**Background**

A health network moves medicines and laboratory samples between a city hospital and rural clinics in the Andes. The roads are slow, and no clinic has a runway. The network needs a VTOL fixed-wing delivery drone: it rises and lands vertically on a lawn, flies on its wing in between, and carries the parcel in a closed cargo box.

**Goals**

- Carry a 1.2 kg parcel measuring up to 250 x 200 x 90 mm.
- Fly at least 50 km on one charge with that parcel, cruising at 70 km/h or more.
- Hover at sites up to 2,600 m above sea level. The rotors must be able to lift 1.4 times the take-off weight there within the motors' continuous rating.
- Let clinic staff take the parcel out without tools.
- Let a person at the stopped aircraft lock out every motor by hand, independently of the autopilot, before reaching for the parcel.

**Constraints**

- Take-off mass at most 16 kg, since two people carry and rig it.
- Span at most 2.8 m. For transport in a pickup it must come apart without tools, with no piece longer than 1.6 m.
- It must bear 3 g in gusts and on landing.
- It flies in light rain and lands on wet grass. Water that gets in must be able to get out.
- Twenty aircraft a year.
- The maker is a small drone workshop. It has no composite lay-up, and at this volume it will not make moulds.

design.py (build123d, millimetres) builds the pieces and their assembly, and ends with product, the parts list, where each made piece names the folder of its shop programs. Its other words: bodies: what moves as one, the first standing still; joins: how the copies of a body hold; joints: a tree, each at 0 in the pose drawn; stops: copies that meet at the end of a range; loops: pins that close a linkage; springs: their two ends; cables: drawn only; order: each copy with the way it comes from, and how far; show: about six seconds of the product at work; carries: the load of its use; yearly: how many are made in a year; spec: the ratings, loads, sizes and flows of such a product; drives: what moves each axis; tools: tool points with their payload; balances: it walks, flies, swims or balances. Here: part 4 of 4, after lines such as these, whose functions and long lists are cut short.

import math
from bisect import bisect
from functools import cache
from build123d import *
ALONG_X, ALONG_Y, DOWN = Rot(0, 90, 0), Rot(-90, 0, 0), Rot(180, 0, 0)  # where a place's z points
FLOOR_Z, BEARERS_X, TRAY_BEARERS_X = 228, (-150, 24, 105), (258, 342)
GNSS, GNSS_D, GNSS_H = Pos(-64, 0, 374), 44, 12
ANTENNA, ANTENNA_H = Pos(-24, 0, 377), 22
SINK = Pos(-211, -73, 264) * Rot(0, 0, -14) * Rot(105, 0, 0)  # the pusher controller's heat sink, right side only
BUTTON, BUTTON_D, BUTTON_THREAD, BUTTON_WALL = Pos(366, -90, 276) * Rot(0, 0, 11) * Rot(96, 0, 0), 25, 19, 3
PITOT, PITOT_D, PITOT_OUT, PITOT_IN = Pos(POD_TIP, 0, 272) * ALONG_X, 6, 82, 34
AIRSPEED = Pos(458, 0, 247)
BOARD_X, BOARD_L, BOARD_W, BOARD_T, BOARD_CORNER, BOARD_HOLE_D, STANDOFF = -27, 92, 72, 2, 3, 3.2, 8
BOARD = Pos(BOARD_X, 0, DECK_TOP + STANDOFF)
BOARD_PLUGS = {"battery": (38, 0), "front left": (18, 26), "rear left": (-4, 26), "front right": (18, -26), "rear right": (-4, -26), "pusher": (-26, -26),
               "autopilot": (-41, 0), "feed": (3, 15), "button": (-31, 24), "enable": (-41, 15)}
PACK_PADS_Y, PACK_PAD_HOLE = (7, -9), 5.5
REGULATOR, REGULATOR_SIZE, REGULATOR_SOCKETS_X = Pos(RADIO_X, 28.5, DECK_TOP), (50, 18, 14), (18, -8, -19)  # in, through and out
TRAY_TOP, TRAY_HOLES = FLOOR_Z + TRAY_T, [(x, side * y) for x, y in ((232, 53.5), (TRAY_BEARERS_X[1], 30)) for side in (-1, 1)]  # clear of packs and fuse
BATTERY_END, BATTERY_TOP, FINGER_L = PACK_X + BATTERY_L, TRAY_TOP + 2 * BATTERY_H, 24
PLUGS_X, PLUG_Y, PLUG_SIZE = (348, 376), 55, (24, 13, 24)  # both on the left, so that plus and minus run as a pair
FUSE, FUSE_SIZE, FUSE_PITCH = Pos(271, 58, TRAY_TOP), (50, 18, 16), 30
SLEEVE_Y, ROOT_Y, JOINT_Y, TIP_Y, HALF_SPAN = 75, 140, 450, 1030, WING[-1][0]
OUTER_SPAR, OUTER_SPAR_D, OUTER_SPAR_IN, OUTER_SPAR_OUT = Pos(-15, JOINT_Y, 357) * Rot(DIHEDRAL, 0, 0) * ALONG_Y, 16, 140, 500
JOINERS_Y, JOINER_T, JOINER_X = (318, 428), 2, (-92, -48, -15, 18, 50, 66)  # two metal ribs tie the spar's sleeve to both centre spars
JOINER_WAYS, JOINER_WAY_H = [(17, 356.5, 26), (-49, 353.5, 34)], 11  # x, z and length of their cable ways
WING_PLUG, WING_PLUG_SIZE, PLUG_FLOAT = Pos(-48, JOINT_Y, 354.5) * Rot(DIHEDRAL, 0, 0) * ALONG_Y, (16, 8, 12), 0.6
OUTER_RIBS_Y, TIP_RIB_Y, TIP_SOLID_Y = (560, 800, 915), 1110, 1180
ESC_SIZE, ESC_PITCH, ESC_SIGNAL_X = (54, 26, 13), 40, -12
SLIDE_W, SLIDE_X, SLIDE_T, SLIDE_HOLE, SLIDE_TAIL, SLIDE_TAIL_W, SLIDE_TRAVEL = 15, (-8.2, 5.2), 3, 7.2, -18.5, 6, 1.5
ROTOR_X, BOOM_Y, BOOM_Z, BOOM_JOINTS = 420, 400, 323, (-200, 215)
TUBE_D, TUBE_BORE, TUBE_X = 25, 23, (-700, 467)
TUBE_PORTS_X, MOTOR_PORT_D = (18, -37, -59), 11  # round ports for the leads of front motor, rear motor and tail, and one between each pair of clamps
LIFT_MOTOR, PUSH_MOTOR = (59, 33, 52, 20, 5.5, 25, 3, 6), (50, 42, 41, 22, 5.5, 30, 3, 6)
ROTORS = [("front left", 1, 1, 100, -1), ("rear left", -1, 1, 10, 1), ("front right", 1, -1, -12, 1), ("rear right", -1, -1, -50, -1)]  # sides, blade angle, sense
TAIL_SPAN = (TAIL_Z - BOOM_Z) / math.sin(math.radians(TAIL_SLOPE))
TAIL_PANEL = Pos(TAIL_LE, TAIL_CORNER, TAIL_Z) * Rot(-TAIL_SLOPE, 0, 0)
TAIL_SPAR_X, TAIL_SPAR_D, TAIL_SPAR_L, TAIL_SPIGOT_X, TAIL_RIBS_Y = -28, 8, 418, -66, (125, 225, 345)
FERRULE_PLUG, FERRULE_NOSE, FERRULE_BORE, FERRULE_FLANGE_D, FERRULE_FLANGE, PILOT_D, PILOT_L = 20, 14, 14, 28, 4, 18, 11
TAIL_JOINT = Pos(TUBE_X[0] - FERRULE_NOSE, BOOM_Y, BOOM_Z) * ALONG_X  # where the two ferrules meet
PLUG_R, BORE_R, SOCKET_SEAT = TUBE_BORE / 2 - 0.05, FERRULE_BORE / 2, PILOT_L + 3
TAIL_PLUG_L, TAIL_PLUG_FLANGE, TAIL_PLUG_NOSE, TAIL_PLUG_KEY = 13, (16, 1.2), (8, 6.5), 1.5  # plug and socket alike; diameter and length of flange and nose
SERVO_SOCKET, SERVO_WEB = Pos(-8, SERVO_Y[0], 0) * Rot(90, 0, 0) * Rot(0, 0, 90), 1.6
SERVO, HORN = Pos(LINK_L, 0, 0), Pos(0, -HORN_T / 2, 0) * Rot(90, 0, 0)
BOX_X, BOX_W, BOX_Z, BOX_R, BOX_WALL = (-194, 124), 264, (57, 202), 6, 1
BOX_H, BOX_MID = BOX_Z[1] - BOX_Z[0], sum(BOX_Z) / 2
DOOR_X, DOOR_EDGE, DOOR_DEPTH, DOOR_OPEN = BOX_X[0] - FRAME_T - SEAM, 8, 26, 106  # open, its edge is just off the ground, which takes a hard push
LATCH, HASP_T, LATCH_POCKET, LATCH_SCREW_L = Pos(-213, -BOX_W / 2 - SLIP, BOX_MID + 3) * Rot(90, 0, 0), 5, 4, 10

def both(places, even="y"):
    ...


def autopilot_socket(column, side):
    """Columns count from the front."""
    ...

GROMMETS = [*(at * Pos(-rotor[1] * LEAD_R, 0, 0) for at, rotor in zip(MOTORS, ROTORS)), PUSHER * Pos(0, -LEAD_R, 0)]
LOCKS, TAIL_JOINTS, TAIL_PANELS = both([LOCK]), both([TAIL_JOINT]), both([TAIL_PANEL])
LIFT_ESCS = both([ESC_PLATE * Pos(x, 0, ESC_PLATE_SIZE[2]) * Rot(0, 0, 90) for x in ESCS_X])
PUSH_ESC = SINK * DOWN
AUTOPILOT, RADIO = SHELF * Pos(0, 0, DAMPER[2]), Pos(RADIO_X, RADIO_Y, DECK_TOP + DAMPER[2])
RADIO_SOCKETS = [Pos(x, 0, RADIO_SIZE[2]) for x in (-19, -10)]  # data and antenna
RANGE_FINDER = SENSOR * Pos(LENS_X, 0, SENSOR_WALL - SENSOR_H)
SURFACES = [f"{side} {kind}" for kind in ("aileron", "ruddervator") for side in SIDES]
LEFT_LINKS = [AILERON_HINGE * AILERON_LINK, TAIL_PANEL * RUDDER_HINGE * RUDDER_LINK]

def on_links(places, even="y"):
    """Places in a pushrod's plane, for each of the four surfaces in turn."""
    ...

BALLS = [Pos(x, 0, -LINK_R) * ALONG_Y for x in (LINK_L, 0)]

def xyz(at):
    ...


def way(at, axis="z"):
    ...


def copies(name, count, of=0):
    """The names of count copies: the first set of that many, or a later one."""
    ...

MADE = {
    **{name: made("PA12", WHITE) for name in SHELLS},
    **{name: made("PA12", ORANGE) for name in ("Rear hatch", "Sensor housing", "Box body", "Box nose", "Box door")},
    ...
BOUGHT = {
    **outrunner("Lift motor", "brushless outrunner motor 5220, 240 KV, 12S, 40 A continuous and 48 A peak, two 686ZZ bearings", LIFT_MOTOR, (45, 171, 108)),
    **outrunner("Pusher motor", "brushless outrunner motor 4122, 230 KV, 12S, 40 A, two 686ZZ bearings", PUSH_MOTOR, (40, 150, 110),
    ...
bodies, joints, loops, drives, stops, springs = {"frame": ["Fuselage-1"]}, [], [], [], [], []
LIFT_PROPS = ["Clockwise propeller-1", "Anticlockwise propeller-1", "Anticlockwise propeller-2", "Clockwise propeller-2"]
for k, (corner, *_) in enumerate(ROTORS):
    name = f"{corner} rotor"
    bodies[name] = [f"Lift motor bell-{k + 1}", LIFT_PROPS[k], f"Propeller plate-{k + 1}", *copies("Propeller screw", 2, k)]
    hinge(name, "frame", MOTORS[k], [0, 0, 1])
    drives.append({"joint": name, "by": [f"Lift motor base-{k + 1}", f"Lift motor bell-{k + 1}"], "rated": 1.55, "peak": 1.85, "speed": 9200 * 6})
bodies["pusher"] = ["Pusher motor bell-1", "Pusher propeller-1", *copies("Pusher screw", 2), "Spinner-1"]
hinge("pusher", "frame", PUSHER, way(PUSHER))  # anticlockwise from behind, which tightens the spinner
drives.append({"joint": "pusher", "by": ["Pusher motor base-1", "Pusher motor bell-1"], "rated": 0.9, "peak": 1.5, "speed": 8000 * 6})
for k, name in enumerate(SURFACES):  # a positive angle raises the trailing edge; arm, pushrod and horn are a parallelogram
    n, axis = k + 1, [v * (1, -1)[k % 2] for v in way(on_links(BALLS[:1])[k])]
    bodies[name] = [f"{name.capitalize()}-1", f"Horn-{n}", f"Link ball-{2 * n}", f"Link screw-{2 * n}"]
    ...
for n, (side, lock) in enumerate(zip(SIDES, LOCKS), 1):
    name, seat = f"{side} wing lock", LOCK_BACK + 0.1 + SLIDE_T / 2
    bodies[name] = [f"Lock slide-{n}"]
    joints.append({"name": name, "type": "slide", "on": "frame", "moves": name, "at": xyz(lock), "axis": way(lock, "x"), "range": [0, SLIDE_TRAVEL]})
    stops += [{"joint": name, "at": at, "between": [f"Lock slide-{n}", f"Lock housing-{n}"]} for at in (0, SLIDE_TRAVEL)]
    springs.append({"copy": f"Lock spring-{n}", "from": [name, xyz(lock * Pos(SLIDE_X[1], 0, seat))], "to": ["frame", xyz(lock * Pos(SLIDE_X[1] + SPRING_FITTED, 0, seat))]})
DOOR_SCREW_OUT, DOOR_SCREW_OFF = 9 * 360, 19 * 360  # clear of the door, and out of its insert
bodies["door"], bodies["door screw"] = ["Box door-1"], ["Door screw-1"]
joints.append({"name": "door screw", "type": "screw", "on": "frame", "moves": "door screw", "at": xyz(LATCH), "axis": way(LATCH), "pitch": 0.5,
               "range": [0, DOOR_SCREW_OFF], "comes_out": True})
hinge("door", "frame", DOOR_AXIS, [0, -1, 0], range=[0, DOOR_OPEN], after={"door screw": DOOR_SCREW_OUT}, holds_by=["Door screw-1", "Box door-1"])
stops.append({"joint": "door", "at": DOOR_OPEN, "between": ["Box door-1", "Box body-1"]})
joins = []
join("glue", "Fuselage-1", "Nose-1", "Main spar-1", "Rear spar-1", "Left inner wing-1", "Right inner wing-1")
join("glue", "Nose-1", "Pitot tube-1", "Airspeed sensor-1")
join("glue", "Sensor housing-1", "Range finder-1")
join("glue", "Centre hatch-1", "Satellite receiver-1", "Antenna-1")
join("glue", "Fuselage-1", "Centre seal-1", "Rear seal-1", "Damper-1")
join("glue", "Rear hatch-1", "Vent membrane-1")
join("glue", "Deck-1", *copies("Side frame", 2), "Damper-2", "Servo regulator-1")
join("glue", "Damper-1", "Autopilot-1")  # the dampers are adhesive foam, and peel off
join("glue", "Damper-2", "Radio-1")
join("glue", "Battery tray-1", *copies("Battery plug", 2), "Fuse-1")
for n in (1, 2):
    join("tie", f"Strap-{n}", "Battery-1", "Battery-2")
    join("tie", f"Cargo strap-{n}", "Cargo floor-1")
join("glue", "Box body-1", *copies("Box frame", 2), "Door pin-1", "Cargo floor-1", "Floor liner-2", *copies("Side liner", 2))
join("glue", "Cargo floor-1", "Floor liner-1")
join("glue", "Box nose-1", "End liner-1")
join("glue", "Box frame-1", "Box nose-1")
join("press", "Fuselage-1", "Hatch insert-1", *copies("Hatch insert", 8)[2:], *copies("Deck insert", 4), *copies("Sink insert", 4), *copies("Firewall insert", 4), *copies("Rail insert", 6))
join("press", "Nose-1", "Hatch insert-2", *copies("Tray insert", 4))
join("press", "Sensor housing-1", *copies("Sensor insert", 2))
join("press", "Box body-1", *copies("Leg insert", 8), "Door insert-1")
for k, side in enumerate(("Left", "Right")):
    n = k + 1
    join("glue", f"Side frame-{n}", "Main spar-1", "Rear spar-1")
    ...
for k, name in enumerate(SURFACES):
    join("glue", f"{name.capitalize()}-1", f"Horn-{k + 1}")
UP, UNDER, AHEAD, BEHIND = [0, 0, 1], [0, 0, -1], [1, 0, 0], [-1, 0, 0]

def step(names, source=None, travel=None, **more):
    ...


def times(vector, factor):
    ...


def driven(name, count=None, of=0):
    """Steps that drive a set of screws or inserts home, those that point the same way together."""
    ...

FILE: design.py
def group(name, stages, source=None, travel=None, **more):
    return [{"group": name, "steps": stages}, step("@" + name, source, travel, **more)]


def motor_unit(title, k=0):
    return [f"{title} {part}-{k + 1}" for part in ("base", "windings", "bell")] + copies(f"{title} bearing", 2, k)


def control(k, rod):
    """Hangs surface k on its rod, and fits its servo, cover and pushrod."""
    name, n = SURFACES[k], k + 1
    under, along = way(on_links([DOWN])[k]), way(on_links(BALLS[:1])[k])
    pushrod = [step(f"Pushrod-{n}")]
    for m, source in enumerate((times(way(on_links([Location()])[k], "x"), end) for end in (1, -1)), 2 * n - 1):
        pushrod += [step(f"Lock nut-{m}", source, 15), step([f"Link socket-{m}", f"Link ball-{m}"], source, 12)]
    return [*group(name, [step(f"{name.capitalize()}-1"), step(f"Horn-{n}", under, 15)], BEHIND, 70),
            step(rod, times(along, (1, -1)[k // 2]), 450),
            step([f"Servo case-{n}", f"Servo arm-{n}"], under, 25), *driven("Servo screw", 2, k),
            step(f"Servo cover-{n}", under, 25), *driven("Cover screw", 4, k),
            *group(f"{name} pushrod", pushrod, along, 12), *driven("Link screw", 2, k)]


order = [
    step("Fuselage-1"), *driven("Hatch insert", 1), *[s for k in (1, 2, 3) for s in driven("Hatch insert", 2, k)],
    *driven("Deck insert"), *driven("Sink insert"), *driven("Firewall insert"), *driven("Rail insert"),
    *group("deck", [step("Deck-1"), step(copies("Standoff", 4), UP, 10), *driven("Standoff screw"),
                    step("Damper-2", UP, 10), step(["Radio-1", "Servo regulator-1"], UP, 30), step(copies("Side frame", 2), UP, 30)], AHEAD, 420),
    *driven("Deck screw"), step(["Main spar-1", "Rear spar-1"], [0, 1, 0], 600),
    step("Damper-1", UP, 80), step("Autopilot-1", UP, 80), step(["Centre seal-1", "Rear seal-1"], UP, 30),
    *group("pusher controller", [step("Heat sink-1"), step("Controller-5", way(PUSH_ESC), 20), *driven("Controller screw", 2, 4)], way(SINK), 30), *driven("Sink screw"),
    *group("pusher motor", [step("Firewall-1"), step("Grommet-5", BEHIND, 8), step(motor_unit("Pusher motor"), BEHIND, 20), *driven("Motor screw", 4, 4)], BEHIND, 20), *driven("Firewall screw"),
    *group("nose", [
        step("Nose-1"), *driven("Hatch insert", 1, 1), *driven("Tray insert"), step("Pitot tube-1", AHEAD, 40), step("Airspeed sensor-1", path=[[0, 0, 10], [-280, 0, 0]]),
        step(["Safety button-1", "Safety button cap-1"], way(BUTTON), 30), step("Safety button nut-1", times(way(BUTTON), -1), 25),
        *group("range finder", [step("Sensor housing-1"), *driven("Sensor insert"), step("Range finder-1", UP, 55)], UNDER, 15), *driven("Sensor screw"),
        *group("tray", [step("Battery tray-1"), step([*copies("Battery plug", 2), "Fuse-1"], UP, 25)], BEHIND, 160), *driven("Tray screw")], AHEAD, 130),
]
TAIL_HALVES = []
for k, side in enumerate(("Left", "Right")):
    n, out, spar = k + 1, [0, (1, -1)[k], 0], way(both([OUTER_SPAR])[k])
    order += group(f"{side} inner wing", [
        step(f"{side} inner wing-1"), *driven("Bay insert", 4, k), *driven("Lock insert", 2, k), *driven("Wiring insert", 2, k),
        step([f"Inner joiner rib-{n}", f"Outer joiner rib-{n}"], UNDER, 45), step(f"Spar sleeve-{n}", spar, 145), step([f"Pin sleeve-{n}", f"Wing socket-{n}"], spar, 30),
        *group(f"{side} lock", [step(f"Lock housing-{n}"), step(f"Lock slide-{n}", times(spar, -1), 8), step(f"Lock spring-{n}", times(spar, -1), 8)], spar, 15), *driven("Lock screw", 2, k),
        step(f"Boom tube-{n}", BEHIND, 680), step(f"Boom pin-{n}", UNDER, 10),
        *[step(copy, path=[[0, 0, 9], times(out, -34), [10, 0, 0], [0, 0, -50]]) for copy in copies("Port grommet", 3, k)]], out, 310)
    for m, piece, source, travel in ((2 * k, "Boom nose", AHEAD, 260), (2 * k + 1, "Boom tail", BEHIND, 510)):
        order += [*group(f"{side} {piece.lower()}", [step(f"{piece}-{n}"), step(copies("Tube clamp", 2, m), UP, 45)], source, travel),
                  *group(f"{ROTORS[m][0]} motor", [step(f"Motor plate-{m + 1}"), step(f"Grommet-{m + 1}", UP, 8), step(motor_unit("Lift motor", m), UP, 20), *driven("Motor screw", 4, m)], UP, 20), *driven("Clamp screw", 4, m)]
    order += group(f"{side} boom end", [step(f"Boom ferrule-{n}"), step(f"Tail socket-{n}", BEHIND, 30)], BEHIND, 25)
    # The boom's leads are drawn through with bare contacts, which then snap into their keyed housings; only then are the bays shut
    order += [*group(f"{side} controllers", [step(f"Controller plate-{n}"), step(copies("Controller", 2, k), UP, 15), *driven("Controller screw", 4, k)], UNDER, 25), *driven("Bay screw", 4, k),
              step(f"{side} wiring cover-1", path=[[0, -25 * out[1], -25]]), *driven("Wiring screw", 2, k)]
    order += group(f"{side} outer wing", [
        step(f"{side} outer wing-1"), step(f"Outer spar-{n}", times(spar, -1), 510), step([f"Drag pin-{n}", f"Lock pin-{n}", f"Wing plug-{n}"], times(spar, -1), 35),
        *control(k, f"Aileron hinge rod-{n}"), step(f"{side} wing tip-1", out, 15)], spar, 145, aside={f"Lock slide-{n}": times(way(LOCKS[k], "x"), SLIDE_TRAVEL)})
    down = way(both([TAIL_PANEL * ALONG_Y])[k])
    TAIL_HALVES += group(f"{side} tail panel", [
        step(f"{side} tail panel-1"), step(f"Tail spar-{n}", times(down, -1), 425), *control(2 + k, f"Ruddervator hinge rod-{n}"), step(f"Tail tube-{n}", AHEAD, 95),
        *group(f"{side} collar", [step(f"Tail collar-{n}"), step(f"Collar ring-{n}", AHEAD, 30)], AHEAD, 25),
        step(f"Tail ferrule-{n}", AHEAD, 45), step(f"Tail plug-{n}", AHEAD, 20)], down, 15)
order += [
    *group("tail", [step("Tail bridge-1"), *TAIL_HALVES], BEHIND, 40),
    step(copies("Rail", 2), UNDER, 10), *driven("Rail screw"),
    *group("box", [step("Box body-1"), *driven("Leg insert"), *driven("Door insert"), step(copies("Leg", 4), UNDER, 10), *driven("Leg screw"),
                   step("Box frame-1", AHEAD, 10), step("Box frame-2", BEHIND, 40),
                   *group("box nose", [step("Box nose-1"), step("End liner-1", BEHIND, 10)], AHEAD, 15)], UNDER, 20), *driven("Box screw"),
    step("Side liner-1", path=[[0, -20, 0], [-340, 0, 0]]), step("Side liner-2", path=[[0, 20, 0], [-340, 0, 0]]),
    step("Floor liner-2", path=[[0, 0, -20], [-340, 0, 0]]),
    *group("cargo floor", [step("Cargo floor-1"), step("Floor liner-1", UP, 10), step(copies("Cargo strap", 2), in_place="threaded")], path=[[0, 0, 20], [-340, 0, 0]]),
    step("Box door-1", BEHIND, 30), step("Door pin-1", [0, 1, 0], 150), step("Door screw-1", way(LATCH), 15),
    step("Power board-1", path=[[0, 0, 25], [327, 0, 0], [0, 0, 130]]), *driven("Board screw"),  # in and out by the battery bay, with its two main leads soldered on
    step("Battery-1", path=[[100, 0, 0], [0, 0, 170]]), step("Battery-2", path=[[100, 0, 0], [0, 0, 110]]), step("Battery stop-1", UP, 130), step(copies("Strap", 2), in_place="threaded"),
    step("Battery hatch-1", UP, 40), *group("rear hatch", [step("Rear hatch-1"), step("Vent membrane-1", path=[[-5, 0, 0], [0, 0, -35]])], UP, 30),
    *group("centre hatch", [step("Centre hatch-1"), step(["Satellite receiver-1", "Antenna-1"], UP, 15)], UP, 25), *driven("Hatch screw"),
    step(LIFT_PROPS, UP, 12), step(copies("Propeller plate", 4), UP, 8), *driven("Propeller screw"),
    step("Pusher propeller-1", BEHIND, 25), *driven("Pusher screw"), step("Spinner-1", BEHIND, 12),
]

# ---- Electrics
# 44.4 V, 232 A for 10 s with all five motors at their peak (4 x 48 A and 40 A), 72 A in hover: two protected 6S packs (240 A) in series through the anti-spark plugs (200 A, 300 A for 10 s),
#   which isolate them, and the slow 200 A fuse to the board's shunts. Plus and minus (6 AWG) are laced together all the way, which keeps their field from the compass.
#   The board feeds five 60 A controllers (12 AWG twin); each drives its motor by three 14 AWG silicone phases, senses its place by back EMF and brakes it electrically.
# 44.4 V, 4 A: from ahead of the main fuse through a 7.5 A fuse to the servo regulator, and on to the board, for the two rails below; they stay alive if the main fuse blows.
# 5 V, 1.3 A: the board's converter to the autopilot, with the current and voltage signals; the autopilot feeds radio, satellite receiver, airspeed sensor and range finder.
# 7.4 V, 10 A (four stalled servos take 7 A): the regulator to the autopilot's servo rail; from there a three-core lead to each servo, through the wing and tail plugs.
# Stop: the latching button lies in the 5 V enable line, which runs from the board over the autopilot's passive motor rail to each controller.
#   With the button out or a lead broken no controller can drive its motor, whatever the autopilot sends. Every lead has a keyed socket of its own.
cables = []


def lead(d, finish, corners, sides=(1,)):
    """A cable in straight runs, bent round each corner at a radius of three diameters."""
    points = [Vector(xyz(p)) for p in corners]
    runs = [(b - a).normalized() for a, b in zip(points, points[1:])]
    through = [(points[0], runs[0])]
    for at, before, after in zip(points[1:], runs, runs[1:]):
        half = math.radians(before.get_angle(after)) / 2
        reach, bulge = 3 * d * math.tan(half), 3 * d * (1 / math.cos(half) - 1)
        through += [(at - before * reach, before), (at + (after - before).normalized() * bulge, (before + after).normalized()), (at + after * reach, after)]
    for side in sides:
        cables.append({"d": d, "finish": finish, "through": [["frame", *(xyz((v.X, side * v.Y, v.Z)) for v in pair)] for pair in [*through, (points[-1], runs[-1])]]})


def plugged(socket, reach, depth=0):
    """A lead's end in a socket, and its first corner outside."""
    return [socket * Pos(0, 0, -depth), socket * Pos(0, 0, reach)]


def on_board(name, reach, dy=0):
    return plugged(BOARD * Pos(BOARD_PLUGS[name][0], BOARD_PLUGS[name][1] + dy, BOARD_T), reach)


def from_autopilot(column, side, y, reach=12):
    """Up from a socket and out to a lane at y."""
    end, corner = plugged(AUTOPILOT * autopilot_socket(column, side), reach, 2)
    return [end, corner, (corner.position.X, side * y, corner.position.Z)]


def on_controller(at, end, reach):
    return plugged(at * Pos(end * ESC_SIZE[0] / 2, 0, ESC_SIZE[2] / 2) * Rot(0, 90 * end, 0), reach, 2)


RED, DARK, SIGNAL, PAIR = "red rubber", "black rubber", "orange rubber", (1, -1)
PHASES_D, PLUG_TOP, LUG_Z = 7.5, TRAY_TOP + PLUG_SIZE[2], TRAY_TOP + 9
for x, (z, bend_x, bend_z) in zip(PLUGS_X, ((305, 358, 280), (280, 352, 280))):  # the packs' own leads
    for finish, y, dx in ((RED, 28, -4), (DARK, 21, 4)):
        lead(6, finish, [(BATTERY_END, y, z), (bend_x + dx + 2, y, z), (x + dx, PLUG_Y, bend_z), (x + dx, PLUG_Y, PLUG_TOP)])
plug_ends = [x + end * PLUG_SIZE[0] / 2 for x in PLUGS_X for end in (-1, 1)]
fuse_in, fuse_out = (FUSE.position.X + end * FUSE_SIZE[0] / 2 for end in PAIR)
lead(8, DARK, [(x, PLUG_Y, LUG_Z) for x in plug_ends[1:3]])  # the series link
lead(8, RED, [(x, PLUG_Y, LUG_Z) for x in (plug_ends[0], fuse_in)])
lead(8, RED, [(fuse_out, PLUG_Y, LUG_Z), (200, PLUG_Y, LUG_Z), (108, 58, 272), (45, 8, 272), *on_board("battery", 31, PACK_PADS_Y[0])[::-1]])
lead(8, DARK, [(PLUGS_X[1], PLUG_Y + PLUG_SIZE[1] / 2, 244), (358, 72, 246), (244, 72, 246), (200, 64, 244), (108, 59, 281), (45, 7, 280.5), *on_board("battery", 40, PACK_PADS_Y[1])[::-1]])
feed_in, feed_on, servo_out = (plugged(REGULATOR * Pos(x, 0, REGULATOR_SIZE[2]), 15, 2)[::-1] for x in REGULATOR_SOCKETS_X)
lead(2.5, RED, [(fuse_out, 62, 235), (200, 61, 235), (108, 58, 262), (84, 46, 260), *feed_in])
lead(4, RED, [*on_board("feed", 22), (20, 19, 262), *feed_on])
for k, (corner, lane) in enumerate((("front", 46), ("rear", 49))):
    esc, port, ahead = LIFT_ESCS[k], TUBE_PORTS_X[k], (1, -1)[k]
    x, foot, low = esc.position.X, GROMMETS[k], BOOM_Z - TUBE_BORE / 2 + PHASES_D / 2 + 0.2
    lead(7, RED, [*on_board(f"{corner} left", 48), (x, 88, 351), (x, 150, 354), *on_controller(esc, -1, 14)[::-1]], PAIR)
    lead(2, SIGNAL, [*from_autopilot(k, 1, lane), (-62 + 14 * (1 - k), lane, 327), (x - 7, 92, 356), (x - 7, 170, 361), *plugged(esc * Pos(ESC_SIGNAL_X, 0, ESC_SIZE[2]), 8, 2)[::-1]], PAIR)
    lead(PHASES_D, DARK, [*on_controller(esc, 1, 14), (port - 3, JOINERS_Y[0], JOINER_WAYS[k][1]), (port, 366, 361), (port, BOOM_Y, 361), (port, BOOM_Y, low),
                          (foot.position.X, BOOM_Y, low), foot * Pos(0, 0, LIFT_MOTOR[4] + 1)], PAIR)
lead(4, SIGNAL, [*from_autopilot(2, 1, 54, 14), (-64, 54, 329), (-51, 92, 355), (-50, ROOT_Y, 358), (-54, 200, 359), (-51, JOINERS_Y[0], 354),
                 *plugged(WING_PLUG * Pos(0, 0, -WING_PLUG_SIZE[2]) * DOWN, 20)[::-1]], PAIR)
lead(4, SIGNAL, [*plugged(WING_PLUG * Pos(0, 0, WING_PLUG_SIZE[2]), 20), (-56, OUTER_RIBS_Y[0], 358), *plugged(LEFT_LINKS[0] * SERVO * SERVO_SOCKET, 20, 2)[::-1]], PAIR)
lead(4, SIGNAL, [*from_autopilot(3, 1, 60, 14), (-70, 60, 329), (-56, 92, 349), (-55, ROOT_Y, 353), (TUBE_PORTS_X[2], 200, 354), (TUBE_PORTS_X[2], BOOM_Y, 353),
                 (TUBE_PORTS_X[2], BOOM_Y, BOOM_Z + 2), (-90, BOOM_Y, BOOM_Z + 2), *[(x, BOOM_Y - 7.5, BOOM_Z) for x in (-140, -600)], *plugged(TAIL_JOINT * Pos(0, 0, SOCKET_SEAT + TAIL_PLUG_L), 30)[::-1]], PAIR)
slack = [TAIL_JOINT * Pos(0, 8.5 * (-1) ** k, -56 - 24 * k) for k in range(3)]  # lets the contacts be snapped into the plug before it is bonded
lead(4, SIGNAL, [*plugged(TAIL_JOINT * Pos(0, 0, PILOT_L - TAIL_PLUG_L) * DOWN, 42), *slack, *[TAIL_PANEL * Pos(x, y, 0) for x, y in ((-76, TAIL_SPAN), (-99, TAIL_SPAN), (-101, TAIL_RIBS_Y[2]))],
                 *[LEFT_LINKS[1] * Pos(24, y, 0) for y in (20, -58)], *plugged(LEFT_LINKS[1] * SERVO * SERVO_SOCKET, 18, 2)[::-1]], PAIR)
lead(7, RED, [*on_board("pusher", 28), (-120, -34, 268), *on_controller(PUSH_ESC, 1, 30)[::-1]])
lead(2, SIGNAL, [*from_autopilot(4, -1, 44), (-168, -48, 266), *plugged(PUSH_ESC * Pos(ESC_SIGNAL_X, 0, ESC_SIZE[2]), 12, 2)[::-1]])
lead(PHASES_D, DARK, [*on_controller(PUSH_ESC, -1, 14), *plugged(GROMMETS[-1] * Pos(0, 0, PUSH_MOTOR[4] + 1) * DOWN, 50)[::-1]])
lead(3, DARK, [*plugged(AUTOPILOT * autopilot_socket(4, 1), 19, 2), GNSS * Pos(0, 0, -40), GNSS])
lead(3, DARK, [*from_autopilot(5, 1, 32), (-172, 32, 270), *on_board("autopilot", 26)[::-1]])
lead(3, SIGNAL, [*from_autopilot(6, 1, 37), (-174, 37, 265), *on_board("enable", 20)[::-1]])
lead(4, RED, [*from_autopilot(7, 1, 44, 14), (-191, 44, 260), (-104, 35, 260), (20, 36, 260), *servo_out])
lead(2, DARK, [*plugged(ANTENNA * Pos(0, 0, -8) * DOWN, 30), *plugged(RADIO * RADIO_SOCKETS[1], 50, 2)[::-1]])
lead(3, DARK, [*from_autopilot(5, -1, 32), (-172, -32, 268), (-130, -20, 268), (-100, -10, 292), (20, -16, 292), *plugged(RADIO * RADIO_SOCKETS[0], 30, 2)[::-1]])
lead(3, DARK, [*from_autopilot(6, -1, 37), (-176, -37, 250), (-110, -52, 246), (90, -54, 246), (340, -57, 246), (374, -58, 246), (376, -56, 226), *plugged(RANGE_FINDER * Pos(0, 0, 24), 32)[::-1]])
lead(3, DARK, [*from_autopilot(7, -1, 42), (-191, -42, 254), (-110, -53, 251), (90, -55, 251), (330, -57, 251), (380, -56, 258), (446, -52, 275), *plugged(AIRSPEED * Pos(-7, 0, 10), 18, 2)[::-1]])
lead(3, DARK, [*plugged(BUTTON * Pos(0, 0, -24) * DOWN, 12), (300, -56, 282), (108, -55, 286), (70, -30, 300), (-52, 0, 300), *on_board("button", 45)[::-1]])
for side in PAIR:
    lead(3, "clear", [PITOT * Pos(0, 1.5 * side, -PITOT_IN), *plugged(AIRSPEED * Pos(5, 4 * side, 10), 15)[::-1]])


def spin(turns, pusher=0, to=(0, 0, 0, 0)):
    move = {f"{corner} rotor": 360 * turns * sense for corner, *_, sense in ROTORS}
    return {**move, "pusher": 360 * pusher, **dict(zip(SURFACES, to))}

product = {
    "name": "VTOL fixed-wing delivery drone",
    "yearly": 20,
    "pieces": {**{name: {"folder": name.lower().replace(" ", "_"), **piece} for name, piece in MADE.items()}, **BOUGHT},
    "bodies": bodies, "joins": joins, "joints": joints, "loops": loops, "stops": stops, "springs": springs, "drives": drives,
    "tools": [{"on": "Box body-1", "at": [sum(BOX_X) / 2, 0, BOX_MID], "payload_kg": 1.2}],
    "carries": [{"on": ["Cargo floor-1"], "newtons": 12}],
    "balances": True,
    "cables": cables,
    "order": order,
    "show": [{"move": spin(4), "seconds": 1.2, "steady": True},  # climb on the rotors
             {"move": spin(7, 3), "seconds": 1, "steady": True},  # transition
             {"move": spin(7, 7, to=(20, -26, 0, 0)), "seconds": 1, "steady": True},  # cruise: roll, then pitch
             {"move": spin(7, 11, to=(-26, 20, 26, 26)), "seconds": 1, "steady": True},
             {"move": spin(9, 14, to=(0, 0, -18, -18)), "seconds": 1, "steady": True},
             {"move": spin(12, 14), "seconds": 1, "steady": True},  # land
             {"move": {"door screw": DOOR_SCREW_OUT}, "seconds": 0.6},  # hand the parcel over
             {"move": {"door": DOOR_OPEN}, "seconds": 0.9}],
    "spec": {"size": [1607, 2 * HALF_SPAN, 657], "volts": 44.4, "watts": 3200,
             "loads": [{"on": "Fuselage-1", "newtons": 286, "way": UNDER, "at": [0, 0, FLOOR_Z]}],  # what a landing at 3 g adds
             "grams": 11350},  # an estimate: 12.55 kg at take-off, less 1.2 kg of cargo
}
